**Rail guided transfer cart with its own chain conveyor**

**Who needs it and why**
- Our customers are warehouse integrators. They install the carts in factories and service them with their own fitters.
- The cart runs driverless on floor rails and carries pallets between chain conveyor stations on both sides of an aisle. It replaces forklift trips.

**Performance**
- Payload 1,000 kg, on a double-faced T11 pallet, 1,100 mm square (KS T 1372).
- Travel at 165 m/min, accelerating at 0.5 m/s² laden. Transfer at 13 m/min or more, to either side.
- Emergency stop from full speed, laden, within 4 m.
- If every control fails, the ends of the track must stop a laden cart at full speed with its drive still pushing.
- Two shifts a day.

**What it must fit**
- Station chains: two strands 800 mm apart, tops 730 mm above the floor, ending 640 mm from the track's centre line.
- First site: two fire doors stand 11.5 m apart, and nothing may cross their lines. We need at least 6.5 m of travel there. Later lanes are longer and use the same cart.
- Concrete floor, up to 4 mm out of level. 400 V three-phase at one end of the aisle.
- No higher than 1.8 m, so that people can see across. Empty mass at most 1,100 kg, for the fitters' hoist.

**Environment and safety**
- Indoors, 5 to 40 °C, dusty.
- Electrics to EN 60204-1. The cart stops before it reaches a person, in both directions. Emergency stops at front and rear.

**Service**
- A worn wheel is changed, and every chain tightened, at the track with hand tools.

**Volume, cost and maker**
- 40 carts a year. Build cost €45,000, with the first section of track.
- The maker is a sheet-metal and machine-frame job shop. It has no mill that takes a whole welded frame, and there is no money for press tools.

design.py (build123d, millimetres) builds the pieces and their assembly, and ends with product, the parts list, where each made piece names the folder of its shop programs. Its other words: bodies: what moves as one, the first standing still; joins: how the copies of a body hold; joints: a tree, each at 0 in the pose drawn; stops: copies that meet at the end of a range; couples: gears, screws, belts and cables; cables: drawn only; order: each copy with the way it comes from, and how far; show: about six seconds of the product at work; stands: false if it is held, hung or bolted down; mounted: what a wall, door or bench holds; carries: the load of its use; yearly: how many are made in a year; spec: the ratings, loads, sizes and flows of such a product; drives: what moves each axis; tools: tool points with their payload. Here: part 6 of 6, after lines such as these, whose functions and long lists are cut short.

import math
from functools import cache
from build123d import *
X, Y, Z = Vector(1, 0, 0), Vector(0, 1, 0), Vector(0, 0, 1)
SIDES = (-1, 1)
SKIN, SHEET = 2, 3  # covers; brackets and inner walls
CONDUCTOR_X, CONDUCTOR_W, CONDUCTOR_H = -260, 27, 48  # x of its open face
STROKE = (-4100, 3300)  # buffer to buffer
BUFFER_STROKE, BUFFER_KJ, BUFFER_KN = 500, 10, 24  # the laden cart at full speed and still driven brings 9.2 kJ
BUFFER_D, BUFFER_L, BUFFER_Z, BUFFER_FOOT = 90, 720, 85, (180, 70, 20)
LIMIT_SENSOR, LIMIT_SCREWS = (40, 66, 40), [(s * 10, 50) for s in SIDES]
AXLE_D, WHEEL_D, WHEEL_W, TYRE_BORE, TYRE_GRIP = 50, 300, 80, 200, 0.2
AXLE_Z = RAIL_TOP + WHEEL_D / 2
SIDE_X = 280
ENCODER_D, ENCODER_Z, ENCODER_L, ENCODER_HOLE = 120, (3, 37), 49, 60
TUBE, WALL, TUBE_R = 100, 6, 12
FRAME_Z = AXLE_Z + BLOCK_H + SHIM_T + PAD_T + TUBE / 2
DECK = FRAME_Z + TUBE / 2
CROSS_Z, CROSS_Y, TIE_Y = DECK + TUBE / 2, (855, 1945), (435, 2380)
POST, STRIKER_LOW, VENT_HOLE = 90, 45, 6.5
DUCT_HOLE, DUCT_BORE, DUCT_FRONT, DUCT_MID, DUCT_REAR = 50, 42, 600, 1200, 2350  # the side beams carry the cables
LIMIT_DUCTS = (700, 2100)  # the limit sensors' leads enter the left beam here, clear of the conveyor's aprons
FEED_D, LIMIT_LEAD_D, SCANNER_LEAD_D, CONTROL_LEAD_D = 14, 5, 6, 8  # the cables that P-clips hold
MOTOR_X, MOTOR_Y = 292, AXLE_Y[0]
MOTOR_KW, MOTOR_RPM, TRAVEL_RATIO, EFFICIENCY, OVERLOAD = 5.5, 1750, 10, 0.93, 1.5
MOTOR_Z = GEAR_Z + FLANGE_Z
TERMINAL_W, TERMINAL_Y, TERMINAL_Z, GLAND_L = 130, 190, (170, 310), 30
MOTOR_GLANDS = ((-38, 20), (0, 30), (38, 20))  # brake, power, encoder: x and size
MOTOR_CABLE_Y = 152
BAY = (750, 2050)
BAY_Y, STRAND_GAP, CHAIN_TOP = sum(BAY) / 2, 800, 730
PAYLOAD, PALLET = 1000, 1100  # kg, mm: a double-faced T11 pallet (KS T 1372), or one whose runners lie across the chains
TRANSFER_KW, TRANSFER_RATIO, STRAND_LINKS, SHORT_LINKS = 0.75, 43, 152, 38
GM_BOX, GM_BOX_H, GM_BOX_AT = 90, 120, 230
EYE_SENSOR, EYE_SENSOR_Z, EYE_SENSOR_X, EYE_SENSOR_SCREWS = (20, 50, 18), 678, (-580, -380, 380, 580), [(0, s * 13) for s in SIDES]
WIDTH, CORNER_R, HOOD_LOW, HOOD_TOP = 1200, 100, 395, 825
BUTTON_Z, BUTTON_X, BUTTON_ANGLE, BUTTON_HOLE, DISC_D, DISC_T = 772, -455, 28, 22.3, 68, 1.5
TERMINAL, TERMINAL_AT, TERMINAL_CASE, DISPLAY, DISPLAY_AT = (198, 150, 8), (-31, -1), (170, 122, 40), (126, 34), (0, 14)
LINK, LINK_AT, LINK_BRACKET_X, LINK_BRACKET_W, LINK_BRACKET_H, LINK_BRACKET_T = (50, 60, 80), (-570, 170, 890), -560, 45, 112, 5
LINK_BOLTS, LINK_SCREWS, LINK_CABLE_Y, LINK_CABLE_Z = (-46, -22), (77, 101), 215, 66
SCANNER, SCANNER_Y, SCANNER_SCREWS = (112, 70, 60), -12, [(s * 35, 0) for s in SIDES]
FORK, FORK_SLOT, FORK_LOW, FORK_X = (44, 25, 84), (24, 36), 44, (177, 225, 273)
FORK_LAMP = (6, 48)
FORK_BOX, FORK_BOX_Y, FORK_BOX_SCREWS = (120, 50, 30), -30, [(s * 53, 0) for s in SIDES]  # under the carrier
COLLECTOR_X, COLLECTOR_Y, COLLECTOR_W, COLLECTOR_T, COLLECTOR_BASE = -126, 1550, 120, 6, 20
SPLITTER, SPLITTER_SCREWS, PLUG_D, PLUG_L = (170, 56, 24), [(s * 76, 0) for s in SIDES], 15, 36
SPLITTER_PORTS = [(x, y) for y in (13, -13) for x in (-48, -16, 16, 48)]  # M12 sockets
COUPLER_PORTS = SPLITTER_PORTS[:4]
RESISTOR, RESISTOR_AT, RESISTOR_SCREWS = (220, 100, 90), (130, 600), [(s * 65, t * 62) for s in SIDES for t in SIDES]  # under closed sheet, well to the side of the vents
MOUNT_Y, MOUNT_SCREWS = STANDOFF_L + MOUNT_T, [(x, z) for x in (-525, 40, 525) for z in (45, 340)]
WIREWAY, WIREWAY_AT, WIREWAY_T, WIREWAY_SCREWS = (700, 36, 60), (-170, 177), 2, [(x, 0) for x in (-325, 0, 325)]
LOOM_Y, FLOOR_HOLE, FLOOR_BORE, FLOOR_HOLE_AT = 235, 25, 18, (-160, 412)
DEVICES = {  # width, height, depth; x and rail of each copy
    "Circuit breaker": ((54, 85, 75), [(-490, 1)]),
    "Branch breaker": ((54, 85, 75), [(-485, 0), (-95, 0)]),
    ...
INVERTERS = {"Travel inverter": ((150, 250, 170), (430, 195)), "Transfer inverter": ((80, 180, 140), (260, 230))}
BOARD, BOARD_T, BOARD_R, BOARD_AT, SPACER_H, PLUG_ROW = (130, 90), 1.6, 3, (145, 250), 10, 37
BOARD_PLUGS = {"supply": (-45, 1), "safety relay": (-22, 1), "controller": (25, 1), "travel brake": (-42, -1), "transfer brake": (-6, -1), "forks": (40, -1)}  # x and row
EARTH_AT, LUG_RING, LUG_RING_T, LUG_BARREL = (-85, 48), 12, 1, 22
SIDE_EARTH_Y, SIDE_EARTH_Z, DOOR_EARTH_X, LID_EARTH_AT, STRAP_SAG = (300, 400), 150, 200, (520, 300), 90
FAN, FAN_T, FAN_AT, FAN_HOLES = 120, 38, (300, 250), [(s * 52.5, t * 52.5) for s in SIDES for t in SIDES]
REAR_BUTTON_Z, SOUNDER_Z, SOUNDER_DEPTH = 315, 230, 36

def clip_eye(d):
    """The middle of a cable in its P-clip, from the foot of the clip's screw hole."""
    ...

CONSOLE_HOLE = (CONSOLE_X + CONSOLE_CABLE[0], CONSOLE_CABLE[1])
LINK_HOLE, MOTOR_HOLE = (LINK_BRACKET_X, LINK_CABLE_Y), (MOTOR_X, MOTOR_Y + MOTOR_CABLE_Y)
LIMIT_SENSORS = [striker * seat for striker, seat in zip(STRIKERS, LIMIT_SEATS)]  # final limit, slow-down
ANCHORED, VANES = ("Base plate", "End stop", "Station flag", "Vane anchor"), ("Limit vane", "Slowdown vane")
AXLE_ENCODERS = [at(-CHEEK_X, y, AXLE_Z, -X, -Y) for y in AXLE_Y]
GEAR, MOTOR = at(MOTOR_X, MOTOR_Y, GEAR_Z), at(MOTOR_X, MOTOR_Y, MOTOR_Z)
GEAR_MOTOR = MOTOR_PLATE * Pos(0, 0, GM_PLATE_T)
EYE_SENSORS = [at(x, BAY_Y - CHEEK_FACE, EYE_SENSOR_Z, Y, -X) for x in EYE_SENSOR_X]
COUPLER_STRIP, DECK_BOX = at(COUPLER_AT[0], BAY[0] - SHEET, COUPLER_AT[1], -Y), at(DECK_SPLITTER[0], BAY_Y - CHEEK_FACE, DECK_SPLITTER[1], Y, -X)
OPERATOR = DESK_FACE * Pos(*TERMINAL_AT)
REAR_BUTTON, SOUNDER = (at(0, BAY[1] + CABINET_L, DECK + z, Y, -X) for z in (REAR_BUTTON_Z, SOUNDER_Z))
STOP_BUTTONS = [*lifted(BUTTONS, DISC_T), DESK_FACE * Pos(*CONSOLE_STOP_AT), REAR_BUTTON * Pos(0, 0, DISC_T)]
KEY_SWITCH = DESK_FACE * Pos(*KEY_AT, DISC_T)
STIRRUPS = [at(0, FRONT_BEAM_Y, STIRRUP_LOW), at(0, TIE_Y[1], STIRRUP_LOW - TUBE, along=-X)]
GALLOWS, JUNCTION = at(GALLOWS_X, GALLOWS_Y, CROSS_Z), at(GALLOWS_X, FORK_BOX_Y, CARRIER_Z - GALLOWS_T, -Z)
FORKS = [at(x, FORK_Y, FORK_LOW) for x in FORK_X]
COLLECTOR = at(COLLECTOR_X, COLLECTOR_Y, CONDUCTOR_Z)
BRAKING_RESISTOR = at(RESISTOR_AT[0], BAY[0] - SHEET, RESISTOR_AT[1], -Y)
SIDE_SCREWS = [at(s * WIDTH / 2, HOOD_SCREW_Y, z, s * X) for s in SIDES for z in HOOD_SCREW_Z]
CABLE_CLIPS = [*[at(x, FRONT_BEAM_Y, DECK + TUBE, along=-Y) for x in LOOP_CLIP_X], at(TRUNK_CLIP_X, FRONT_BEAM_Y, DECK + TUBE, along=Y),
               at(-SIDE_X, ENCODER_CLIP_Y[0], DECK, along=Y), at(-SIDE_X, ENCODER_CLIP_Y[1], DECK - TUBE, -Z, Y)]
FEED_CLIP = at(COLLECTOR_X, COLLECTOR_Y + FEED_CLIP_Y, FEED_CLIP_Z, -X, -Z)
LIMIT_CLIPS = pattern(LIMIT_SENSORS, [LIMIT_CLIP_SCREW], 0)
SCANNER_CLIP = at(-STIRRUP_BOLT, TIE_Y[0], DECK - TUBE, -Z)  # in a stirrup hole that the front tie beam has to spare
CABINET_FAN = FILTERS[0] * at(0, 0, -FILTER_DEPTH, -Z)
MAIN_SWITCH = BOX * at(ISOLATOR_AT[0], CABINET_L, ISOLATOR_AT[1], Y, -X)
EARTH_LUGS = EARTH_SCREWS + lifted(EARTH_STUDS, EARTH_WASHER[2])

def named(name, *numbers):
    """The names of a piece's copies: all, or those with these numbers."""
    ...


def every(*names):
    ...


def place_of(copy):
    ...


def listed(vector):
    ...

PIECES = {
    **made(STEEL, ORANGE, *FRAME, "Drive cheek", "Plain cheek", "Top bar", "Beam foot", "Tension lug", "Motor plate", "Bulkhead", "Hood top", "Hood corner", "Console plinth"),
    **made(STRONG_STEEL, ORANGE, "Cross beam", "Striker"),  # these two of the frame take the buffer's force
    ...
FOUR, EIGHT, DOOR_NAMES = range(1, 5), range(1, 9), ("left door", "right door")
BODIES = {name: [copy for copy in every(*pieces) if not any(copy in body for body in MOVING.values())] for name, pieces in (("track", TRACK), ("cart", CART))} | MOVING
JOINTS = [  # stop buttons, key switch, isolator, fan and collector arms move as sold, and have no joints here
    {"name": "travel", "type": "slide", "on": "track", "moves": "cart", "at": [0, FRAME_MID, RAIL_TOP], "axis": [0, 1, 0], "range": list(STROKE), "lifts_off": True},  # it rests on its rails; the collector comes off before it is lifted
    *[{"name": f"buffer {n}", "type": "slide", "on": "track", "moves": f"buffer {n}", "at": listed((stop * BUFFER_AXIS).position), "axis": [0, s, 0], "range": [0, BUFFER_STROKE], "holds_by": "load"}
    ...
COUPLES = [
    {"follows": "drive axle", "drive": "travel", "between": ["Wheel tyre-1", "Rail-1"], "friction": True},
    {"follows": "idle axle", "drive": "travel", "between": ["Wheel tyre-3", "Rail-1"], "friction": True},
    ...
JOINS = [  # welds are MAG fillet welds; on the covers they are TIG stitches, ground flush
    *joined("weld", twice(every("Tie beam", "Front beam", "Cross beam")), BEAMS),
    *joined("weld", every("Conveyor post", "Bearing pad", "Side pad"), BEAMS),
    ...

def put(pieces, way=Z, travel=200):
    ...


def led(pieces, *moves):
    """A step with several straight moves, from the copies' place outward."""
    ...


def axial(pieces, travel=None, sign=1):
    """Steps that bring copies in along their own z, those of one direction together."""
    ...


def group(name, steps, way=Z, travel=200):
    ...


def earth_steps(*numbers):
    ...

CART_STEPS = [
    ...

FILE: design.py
    *axial("Cover bolt"), *axial(named("Hood screw")[:len(SIDE_SCREWS)]),
    {"group": "hood lid", "steps": [put("Hood lid-1"), put("Earth stud-9", -Z), put("Motor grommet-1"), *earth_steps(9)]}, led("@hood lid", Z * 15, Y * 400, Z * 300), *axial(named("Hood screw")[len(SIDE_SCREWS):]),
    put("Service panel-1", -Y, 350), *axial("Panel screw")]
ORDER = [
    put(every(*ANCHORED)), put(every("Rail packer", "Vane packer")), put(every(*VANES)), *axial("Vane nut"), put(named("Rail")), *[put(named("Rail clip")[k::2], s * X, 30) for k, s in enumerate(SIDES)], *axial("Clip bolt"), put(named("Conductor hanger")), *axial("Hanger screw"),
    put(every("Conductor housing", "Conductor bar", "Conductor end cap", "Conductor feed"), X, 60),  # the cap and the feed are pushed on the conductor rail's ends first
    *[put([f"Buffer body-{n}", f"Buffer plunger-{n}"]) for n in (1, 2)], *axial("Buffer bolt"),
    led("Current collector-1", X * 40, Z * 200), *group("cart", CART_STEPS, Z, 400), led(named("Collector screw"), X * 22, Y * -2000)]


def cable(d, *points, finish="black rubber"):
    """A cable on the cart through these corners, each rounded to 3.3 diameters."""
    line = [Vector(p) for p in points]
    ways = [(b - a).normalized() for a, b in zip(line, line[1:])]
    through = [(line[0], ways[0])]
    for corner, u, v in zip(line[1:], ways, ways[1:]):
        reach = 3.3 * d * math.tan(math.radians(u.get_angle(v)) / 2)
        through += [(corner - u * reach, u), (corner + v * reach, v)]
    return {"d": d, "finish": finish, "through": [["cart", listed(p), listed(way)] for p, way in through + [(line[-1], ways[-1])]]}


def spot(place, x=0, y=0, z=0):
    return (place * Pos(x, y, z)).position


def terminal(copy, across, row):
    """A terminal of a device in the cabinet, in its upper (1) or lower (-1) row."""
    name = copy.rpartition("-")[0]
    if name in INVERTERS:
        (_, high, deep), _ = INVERTERS[name]
        return spot(place_of(copy), across, 45 + 25 * row - high / 2, deep)
    (_, high, deep), _ = DEVICES[name]
    return spot(place_of(copy), across, row * (high / 2 - 9), deep - 12)


def board_plug(name):
    x, row = BOARD_PLUGS[name]
    return spot(place_of("Interface board-1"), x, row * PLUG_ROW, BOARD_T + 10)


def jumper(d, start, end, finish="blue rubber"):
    """A wire in the cabinet, from one terminal's face to another's."""
    y = max(start.Y, end.Y) + 4 * d if abs(start.Y - end.Y) < 250 else (start.Y + end.Y) / 2
    return cable(d, start, (start.X, y, start.Z), (end.X, y, end.Z), end, finish=finish)


def ducted(d, lane, start, end, finish="blue rubber"):
    """A long control wire, which runs toward +x in the wiring duct."""
    floor, (length, _, deep) = BAY[1] + MOUNT_Y, WIREWAY
    x, y, z = min(end.X, WIREWAY_AT[0] + length / 2), floor + 20 + 12 * (lane // 3), DECK + WIREWAY_AT[1] + 8 * (lane % 3 - 1)
    near, far = (max(p.Y, floor + deep) + 4 * d for p in (start, end))
    return cable(d, start, (start.X, near, start.Z), (start.X, near, z), (start.X + 40, y, z), (x - 40, y, z), (x, far, z), (end.X, far, end.Z), end, finish=finish)


def riser(x, y, end):
    """Up through the cabinet's floor and over to a terminal."""
    return [(x, y, end.Z), *([(end.X, BAY[1] + LOOM_Y, end.Z)] if abs(end.X - x) > 1 else []), end]


def floor_lead(lane, z, end):
    """From under the cabinet's rear through its floor grommet."""
    x, y = FLOOR_HOLE_AT[0] + lane, BAY[1] + FLOOR_HOLE_AT[1]
    return [(x, y, z), *riser(x, y, end)]


def duct(side, lane, end, above=600, middle=None, inlet=DUCT_MID):
    """The way through a side beam and up to a terminal in the cabinet; lane is the cable's place round the grommets.
    It comes down from above into the front grommet, or in through the one at inlet in the inner wall, at the height middle over the beam's axis."""
    count, r = LANES[side]
    x, y = side * SIDE_X + r * math.cos(math.tau * lane / count), r * math.sin(math.tau * lane / count)
    z = FRAME_Z + (y - 20 if middle is None else middle)
    first = [(x, DUCT_FRONT + y, above), (x, DUCT_FRONT + y, z)] if middle is None else [(x, inlet, z)]
    return [*first, (x, DUCT_REAR - y, z), *riser(x, DUCT_REAR - y, end)]


def middle_duct(side, lane, end, x, z, middle):
    """From a corner at x and z in the load bay into a side beam."""
    return [(x, DUCT_MID, z), (x, DUCT_MID, FRAME_Z + middle), *duct(side, lane, end, middle=middle)]


def limit_lead(n, lane, end):
    """Up from a limit sensor through its clip, round its striker and into the left beam."""
    plug, y = spot(LIMIT_SENSORS[n], 0, LIMIT_SENSOR[1] + PLUG_L, LIMIT_SENSOR[2] / 2), LIMIT_DUCTS[n]
    eye, aside = spot(LIMIT_CLIPS[n], *clip_eye(LIMIT_LEAD_D)), POST / 2 + clip_eye(LIMIT_LEAD_D).Z
    corners = [(eye.X, eye.Y), (SIDES[n] * aside, CROSS_Y[n] + aside), (TUBE - SIDE_X, y)]
    return [plug, plug + Z * 50, eye - Z * 50, *[(*corner, FRAME_Z) for corner in corners], *duct(-1, lane, end, middle=0, inlet=y)]


def scanner_lead(plug, lane, end):
    """From the front obstacle sensor over the axle, through its clip, up behind the tie beam and into the left beam."""
    eye, y, above = spot(SCANNER_CLIP, *clip_eye(SCANNER_LEAD_D)), TIE_Y[0] + TUBE / 2 + 15, DECK + 40
    corners = [(eye.X, eye.Z), (eye.X, FRAME_Z), (TUBE - SIDE_X, above), (-SIDE_X - 20, above)]
    return [plug, plug + Y * 20, eye - Y * 20, *[(x, y, z) for x, z in corners], *duct(-1, lane, end, above)]


def port(box, n):
    """The last stretch to a plug of the distribution box or the coupler strip."""
    return [spot(box, *SPLITTER_PORTS[n], SPLITTER[2] + PLUG_L + out) for out in (50, 0)]


def coupled(n, lane, end):
    """From a coupler's underside through the left beam."""
    plug = spot(COUPLER_STRIP, COUPLER_PORTS[n][0], -SPLITTER[1] / 2 - PLUG_L, SPLITTER[2] / 2)
    return [plug, plug - Z * 60, *duct(-1, lane, end, plug.Z - 60)]


def motor_lead(n, lane, z):
    """From a gland of the travel motor down through the hood's top."""
    gland = spot(MOTOR, MOTOR_GLANDS[n][0], MOTOR_CABLE_Y, TERMINAL_Z[0] - GLAND_L)
    return [gland, *([gland - Z * 40, (MOTOR_HOLE[0] + lane, MOTOR_HOLE[1], MOTOR_Z)] if lane else []), (MOTOR_HOLE[0] + lane, MOTOR_HOLE[1], z)]


def console_lead(place, deep, lane):
    """From the back of a control down through the console's grommet."""
    x, y = CONSOLE_HOLE[0] + lane[0], CONSOLE_HOLE[1] + lane[1]
    return [spot(place, z=-deep), spot(place, z=-deep - 30), (x, y, HOOD_TOP + 45), (x, y, BUTTON_Z)]


def button_lead(n, across):
    return [spot(STOP_BUTTONS[n], 5, across, z) for z in (-47, -100)]


def lug_end(n, out=0):
    """Where the wire leaves an earth lug, or a point further out."""
    return spot(place_of(f"Earth lug-{n}"), LUG_BARREL + out, 0, 3.2)


def strap(first, last, *corners):
    """An earth wire of 6 mm2 between two lugs."""
    return cable(5, lug_end(first), lug_end(first, 30), *corners, lug_end(last, 30), lug_end(last), finish="green rubber")


def door_strap(door, first, last):
    """It hangs in a loop that lets the door open."""
    start, end = lug_end(first), lug_end(last)
    across = Vector((end - start).X, (end - start).Y).normalized()
    return {"d": 5, "finish": "green rubber", "through": [["cart", listed(start), listed(-Z)], ["cart", listed((start + end) / 2 - Z * STRAP_SAG), listed(across)], [door, listed(end), listed(Z)]]}


def clipped(n, x):
    """A point on the line through a cable clip."""
    return Vector(x, *tuple(spot(CABLE_CLIPS[n], *clip_eye(CONTROL_LEAD_D)))[1:])


LANES = {-1: (11, 16), 1: (6, 13)}  # by side: the cables in a grommet, and the circle on which they lie
ROW, SAFETY, PLC, SUPPLY = "Terminal row-1", "Safety relay-1", "Controller-1", "Power supply-1"
BIG, SMALL, BREAKER, K1, K2 = "Travel inverter-1", "Transfer inverter-1", "Circuit breaker-1", "Safety contactor-1", "Safety contactor-2"
SUPPLY_BREAKER, SMALL_BREAKER = named("Branch breaker")
FEED, TRANSFER_LEAD = spot(COLLECTOR, -COLLECTOR_BASE / 2 - 2, 0, CONDUCTOR_H / 2 + 20), spot(GEAR_MOTOR, 0, GM_BOX_H - 20, GM_BOX_AT + GM_BOX / 2 + GLAND_L)
TRUNK, RESISTOR_LEAD = spot(DECK_BOX, 0, -SPLITTER[1] / 2 - 20, SPLITTER[2] / 2), spot(BRAKING_RESISTOR, RESISTOR[0] / 2 + 20, 0, RESISTOR[2] / 2)
FRONT_ENCODER, REAR_ENCODER = (spot(place, -ENCODER_D / 2 - 20, 0, sum(ENCODER_Z) / 2) for place in AXLE_ENCODERS)
FRONT_SCANNER, REAR_SCANNER = (spot(place, 0, SCANNER_Y + SCANNER[1] / 2, SCANNER[2] / 2) for place in STIRRUPS)
FEED_EYE = spot(FEED_CLIP, *clip_eye(FEED_D))
FORK_LEADS, FORK_OUTLET = [spot(fork, 0, FORK[1], FORK_LAMP[1]) for fork in FORKS], spot(JUNCTION, 52, -FORK_BOX[1] / 2, FORK_BOX[2] / 2)
FORK_INLETS = [spot(JUNCTION, x, FORK_BOX[1] / 2, FORK_BOX[2] / 2) for x in (-45, 0, 45)]
FAN_LEAD = spot(CABINET_FAN, FAN / 2, 0, FAN_T / 2)
ISOLATOR_IN, ISOLATOR_OUT, ISOLATOR_EARTH = (spot(MAIN_SWITCH, x, y, -SKIN - 48) for x, y in ((0, -18), (0, 18), (20, 0)))
# Supply rails
#   400 V three-phase, 25 A: end feed, conductor rail, collector, isolator, breaker, two contactors in series, travel inverter (4 x 4 mm2); the transfer inverter behind a 6 A breaker (4 x 1.5 mm2)
#   earth: two shoes on the fourth pole, the isolator's earth terminal, terminal row, a lug on the mounting plate and one on the frame; motors and resistor by the earth core of their cables;
#     a wire to a weld stud in the cabinet, straps from its studs to both doors and its lid, and from the frame to the hood and the hood's lid, all 6 mm2, on spots masked from the coat
#   24 V, 10 A: power supply behind its own 6 A breaker; it feeds the interface board, which has its own 5 A fuse, and the fuse terminals:
#     4 A for the safety relay with its sensors, 4 A for the deck sensors, 2 A for the controller with terminal, data link and sounder, 2 A for the fan
#   travel motor 11 A, 17 A peak: travel inverter, screened 4 x 2.5 mm2; its encoder: the same inverter; braking resistor: its chopper
#   transfer motor 2 A, 3 A peak: transfer inverter, one cable with its brake and encoder pairs
#   travel brake 1.7 A and transfer brake 0.8 A: two outputs of the interface board, which clamp the coils at 50 V for a fast drop-out; their supply comes through the safety relay
#   safety relay, inputs, each on its own cable: three front stop buttons in series, the rear stop button, both obstacle sensors, the final limit, the slow-down sensor, both axle encoders
#     (the idle axle's gives position and speed, the difference shows slip), the resistor's thermostat, and the key switch for mode and reset
#   safety relay, outputs: safe torque off of both inverters, both contactors, the brake supply (two contacts in series); it passes the position to the controller by Ethernet
#   safety relay, feedback: the mirror contacts of both contactors in series, and the brake supply as the interface board reads it;
#     each must follow its output both ways, and the relay resets only once all three have dropped out
#   safety relay, ends of travel: it expects each vane at the encoders' position; a vane that is missed or out of place is a fault, and stops the cart
#   terminal and data link: a screened cable each, with Ethernet and 24 V, through the coupler strip to the controller; warning sounder: an output of the controller
#   fork sensors: junction box, five cores to the interface board, and from there to the controller
#   load and overhang sensors: distribution box, trunk to the terminal row and the controller
CABLES = [
    cable(FEED_D, FEED, FEED + Z * 30, FEED_EYE + Y * 60, FEED_EYE - Y * 40, (60, DUCT_MID, FRAME_Z - 8), *duct(1, 0, ISOLATOR_IN, middle=-8)),
    cable(14, *motor_lead(1, 0, 720), *duct(1, 4, terminal(BIG, 30, -1)), finish="orange rubber"),
    cable(7, *motor_lead(0, -11.5, 740), *duct(1, 3, board_plug("travel brake"))),
    cable(7, *motor_lead(2, 11.5, 770), (MOTOR_X, 540, 770), *duct(-1, 0, terminal(BIG, -50, 1)), finish="green rubber"),
    cable(9, RESISTOR_LEAD, RESISTOR_LEAD + X * 55, *duct(1, 2, terminal(BIG, -20, -1), RESISTOR_LEAD.Z)),
    cable(4, RESISTOR_LEAD - Z * 7, RESISTOR_LEAD + Vector(65, 0, -7), *duct(1, 1, terminal(SAFETY, -40, -1), RESISTOR_LEAD.Z - 7), finish="yellow rubber"),
    cable(10, TRANSFER_LEAD, *middle_duct(1, 5, terminal(SMALL, -19.5, -1), TRANSFER_LEAD.X, TRANSFER_LEAD.Z, 8), finish="orange rubber"),
    cable(9, TRUNK, TRUNK - Z * 60, *middle_duct(-1, 5, terminal(ROW, -130, 1), TRUNK.X, TRUNK.Z - 60, 7), finish="grey rubber"),
    cable(LIMIT_LEAD_D, *limit_lead(0, 4, terminal(SAFETY, 30, -1)), finish="yellow rubber"),
    cable(LIMIT_LEAD_D, *limit_lead(1, 6, terminal(SAFETY, 40, -1)), finish="yellow rubber"),
    cable(6, *button_lead(0, 0), *port(COUPLER_STRIP, 1), finish="yellow rubber"),
    cable(8, *button_lead(0, -14), clipped(0, button_lead(0, 0)[1].X), clipped(0, button_lead(1, 0)[1].X), *button_lead(1, 0)[::-1], finish="yellow rubber"),
    cable(5, *console_lead(STOP_BUTTONS[2], 47, (3, -2)), *button_lead(0, 14)[::-1], finish="yellow rubber"),
    cable(5, *console_lead(OPERATOR, TERMINAL_CASE[2], (-3, -2)), *port(COUPLER_STRIP, 2), finish="green rubber"),
    cable(5, *console_lead(KEY_SWITCH, 47, (0, 3.5)), *port(COUPLER_STRIP, 3), finish="grey rubber"),
    cable(5, (LINK_HOLE[0], LINK_AT[1] + 12, LINK_AT[2] + LINK_CABLE_Z), (*LINK_HOLE, LINK_AT[2] + LINK_CABLE_Z), (*LINK_HOLE, BUTTON_Z), *port(COUPLER_STRIP, 0), finish="green rubber"),
    cable(5, *coupled(0, 3, terminal(PLC, 70, -1)), finish="green rubber"),
    cable(6, *coupled(1, 2, terminal(SAFETY, 20, -1)), finish="yellow rubber"),
    cable(5, *coupled(2, 1, terminal(PLC, 58, -1)), finish="green rubber"),
    cable(5, *coupled(3, 10, terminal(SAFETY, 8, 1)), finish="grey rubber"),
    cable(SCANNER_LEAD_D, *scanner_lead(FRONT_SCANNER, 7, terminal(SAFETY, 10, -1)), finish="grey rubber"),
    cable(SCANNER_LEAD_D, REAR_SCANNER, REAR_SCANNER - Y * 45, REAR_SCANNER - Vector(155, 45, 0), *floor_lead(5, REAR_SCANNER.Z, terminal(SAFETY, -20, -1)), finish="grey rubber"),
    cable(8, FRONT_ENCODER, (FRONT_ENCODER.X, clipped(4, 0).Y, AXLE_Z), clipped(4, FRONT_ENCODER.X), clipped(4, -200), clipped(4, -200) + Z * 90, *duct(-1, 9, terminal(SAFETY, 0, -1), 554)),
    cable(8, REAR_ENCODER, (REAR_ENCODER.X, clipped(5, 0).Y, AXLE_Z), clipped(5, REAR_ENCODER.X), clipped(5, -220), *floor_lead(-4, clipped(5, 0).Z, terminal(SAFETY, -10, -1))),
    *[cable(4, a, a + Y * 10, b - Y * 10, b, finish="grey rubber") for a, b in zip(FORK_LEADS, FORK_INLETS)],
    cable(8, FORK_OUTLET, (FORK_OUTLET.X, 80, FORK_OUTLET.Z), (305, 80, 180), (255, 30, 280), (240, 30, 400), (240, 30, 610), (240, 146, 610), clipped(3, 185), clipped(3, -30), *duct(-1, 8, board_plug("forks")), finish="#a8a8a0 rubber"),
    *[cable(4, *[spot(sensor, 0, -EYE_SENSOR[1] / 2 - down, EYE_SENSOR[2] / 2 + out) for down, out in ((0, 0), (25, 0), (25, 100))], *port(DECK_BOX, n), finish="grey rubber") for sensor, n in zip(EYE_SENSORS, (7, 6, 5, 4))],
    jumper(5, terminal(ROW, -85, -1), ISOLATOR_EARTH, "green rubber"),
    jumper(11, terminal(BREAKER, 0, 1), ISOLATOR_OUT, "black rubber"),
    jumper(11, terminal(BREAKER, 10, -1), terminal(K1, 0, 1), "black rubber"),
    jumper(11, terminal(K1, 0, -1), terminal(K2, 0, 1), "black rubber"),
    jumper(11, terminal(K2, 8, -1), terminal(BIG, 55, 1), "black rubber"),
    jumper(11, terminal(K2, -8, -1), terminal(SMALL_BREAKER, 0, 1), "black rubber"),
    jumper(8, terminal(SMALL_BREAKER, 0, -1), terminal(SMALL, 25, -1), "black rubber"),
    jumper(11, terminal(BREAKER, -15, -1), terminal(SUPPLY_BREAKER, 0, 1), "black rubber"),
    jumper(8, terminal(SUPPLY_BREAKER, 0, -1), terminal(SUPPLY, 15, -1), "black rubber"),
    cable(5, *[terminal(ROW, -115, -1) + Y * out for out in (0, 25)], *[spot(EARTH_LUGS[0], x, 0, z) for x, z in ((55, 61), (55, 3.2), (LUG_BARREL, 3.2))], finish="green rubber"),
    cable(5, *[terminal(ROW, 40, -1) + Y * out for out in (0, 145)], *[spot(EARTH_LUGS[1], x, 0, z) for x, z in ((42, 45), (42, 3.2), (LUG_BARREL, 3.2))], finish="green rubber"),
    cable(5, *[terminal(ROW, 140, -1) + Y * out for out in (0, 150)], lug_end(5, 50), lug_end(5), finish="green rubber"),
    *[door_strap(door, 4 + 2 * n, 8 + n) for n, door in enumerate(DOOR_NAMES, 1)],
    strap(7, 11, lug_end(7, 60) - X * 100, lug_end(7) + Vector(-300, 0, 100), lug_end(11, 30) - Z * 60),
    *[strap(n, 9 + n, lug_end(n, 30) + Vector(-200, 0, 160)) for n in (3, 4)],
    jumper(5, terminal(SAFETY, -30, -1), button_lead(3, 0)[0], "yellow rubber"),
    jumper(4, terminal(PLC, -50, 1), spot(SOUNDER, z=-SOUNDER_DEPTH)),
    jumper(4, terminal(ROW, 108, 1), terminal(SAFETY, 38, 1)),
    jumper(4, terminal(ROW, -110, 1), terminal(PLC, 70, 1)),
    jumper(4, terminal(SUPPLY, -16, -1), terminal(ROW, 60, 1)),
    *[cable(2, terminal(ROW, 1.5 * s - 100, 1), terminal(ROW, 1.5 * s - 100, 1) + Y * (110 - 3 * s), FAN_LEAD - Vector(1.5 * s, 70 + 3 * s, 0), FAN_LEAD - X * 1.5 * s, finish=f"{colour} rubber") for s, colour in zip(SIDES, ("red", "blue"))],
    jumper(4, terminal(SAFETY, 28, 1), terminal(K1, -17, 1)),
    jumper(4, terminal(SAFETY, 18, 1), terminal(K2, -17, 1)),
    jumper(5, terminal(SAFETY, 33, 1), terminal(K1, 17, 1), "yellow rubber"),
    jumper(5, terminal(K1, 17, -1), terminal(K2, 18, -1), "yellow rubber"),
    jumper(5, terminal(K2, 17, 1), terminal(SAFETY, 23, 1), "yellow rubber"),
    jumper(5, terminal(SAFETY, -36, 1), terminal(PLC, 45, 1), "green rubber"),
    jumper(8, terminal(PLC, 40, -1), terminal(ROW, -60, 1), "grey rubber"),
    jumper(4, terminal(SMALL, -20, 1), board_plug("transfer brake")),
    ducted(6, 0, terminal(PLC, -70, -1), terminal(BIG, 0, 1), "grey rubber"),
    ducted(6, 1, terminal(PLC, -55, -1), terminal(SMALL, 20, 1), "grey rubber"),
    ducted(6, 2, terminal(PLC, -35, 1), board_plug("controller"), "grey rubber"),
    ducted(5, 3, terminal(SUPPLY, -4, -1), board_plug("supply")),
    ducted(6, 4, terminal(SAFETY, -5, 1), board_plug("safety relay")),  # three cores: out, back and feedback
    ducted(5, 5, terminal(SAFETY, -15, 1), terminal(BIG, -25, 1), "yellow rubber"),
    ducted(5, 6, terminal(SAFETY, -25, 1), terminal(SMALL, 0, 1), "yellow rubber"),
]

MOTOR_TORQUE, TRANSFER_TORQUE = (kw * 9550 / MOTOR_RPM for kw in (MOTOR_KW, TRANSFER_KW))
PULL, SHAFT_TORQUE = round(MOTOR_TORQUE * TRAVEL_RATIO * EFFICIENCY / (WHEEL_D / 2000), -1), round(TRANSFER_TORQUE * TRANSFER_RATIO * 0.9)
CART_KG, TRACK_KG = 900, 1470

product = {
    "name": "Rail guided transfer cart with chain conveyor",
    "yearly": 40,
    "pieces": PIECES,
    "bodies": BODIES,
    "joins": JOINS,
    "joints": JOINTS,
    "stops": [*[{"joint": "travel", "at": end, "between": [f"Striker-{n}", f"Buffer plunger-{n}"]} for n, end in enumerate(STROKE, 1)],
              *[{"joint": f"buffer {n}", "at": end, "between": [f"Buffer plunger-{n}", f"Buffer body-{n}"]} for n in (1, 2) for end in (0, BUFFER_STROKE)]],
    "couples": COUPLES,
    "drives": [
        {"joint": "travel", "by": ["Motor stator-1", "Motor rotor-1"], "rated": PULL, "peak": OVERLOAD * PULL, "speed": round(MOTOR_RPM / TRAVEL_RATIO / 60 * math.pi * WHEEL_D), "brake": True},
        {"joint": "transfer", "by": ["Gear motor case-1", "Gear motor output-1"], "rated": SHAFT_TORQUE, "peak": OVERLOAD * SHAFT_TORQUE, "speed": round(6 * MOTOR_RPM / TRANSFER_RATIO), "brake": True}],
    "tools": [{"on": "Conveyor chain-1", "at": [0, BAY_Y, CHAIN_TOP], "payload_kg": PAYLOAD}],
    "carries": [{"on": named("Conveyor chain"), "newtons": 9.81 * PAYLOAD}],
    "cables": CABLES,
    "order": ORDER,
    "show": [{"move": {"travel": -2800}, "seconds": 2.2}, {"move": {"transfer": 360}, "seconds": 1.5, "steady": True},
             {"move": {"travel": 1000}, "seconds": 2.8}, {"move": {"transfer": 0}, "seconds": 1.5, "steady": True}],
    "stands": False,
    "mounted": every(*ANCHORED, "Vane packer"),  # the floor anchors of the plates and flags are not drawn
    "spec": {"grams": 1000 * (CART_KG + TRACK_KG), "volts": 400, "watts": 6500,
             "loads": [{"on": "Striker-1", "newtons": 1000 * BUFFER_KN, "way": [0, 1, 0], "at": [0, CROSS_Y[0] - POST / 2, BUFFER_Z]}]},
}
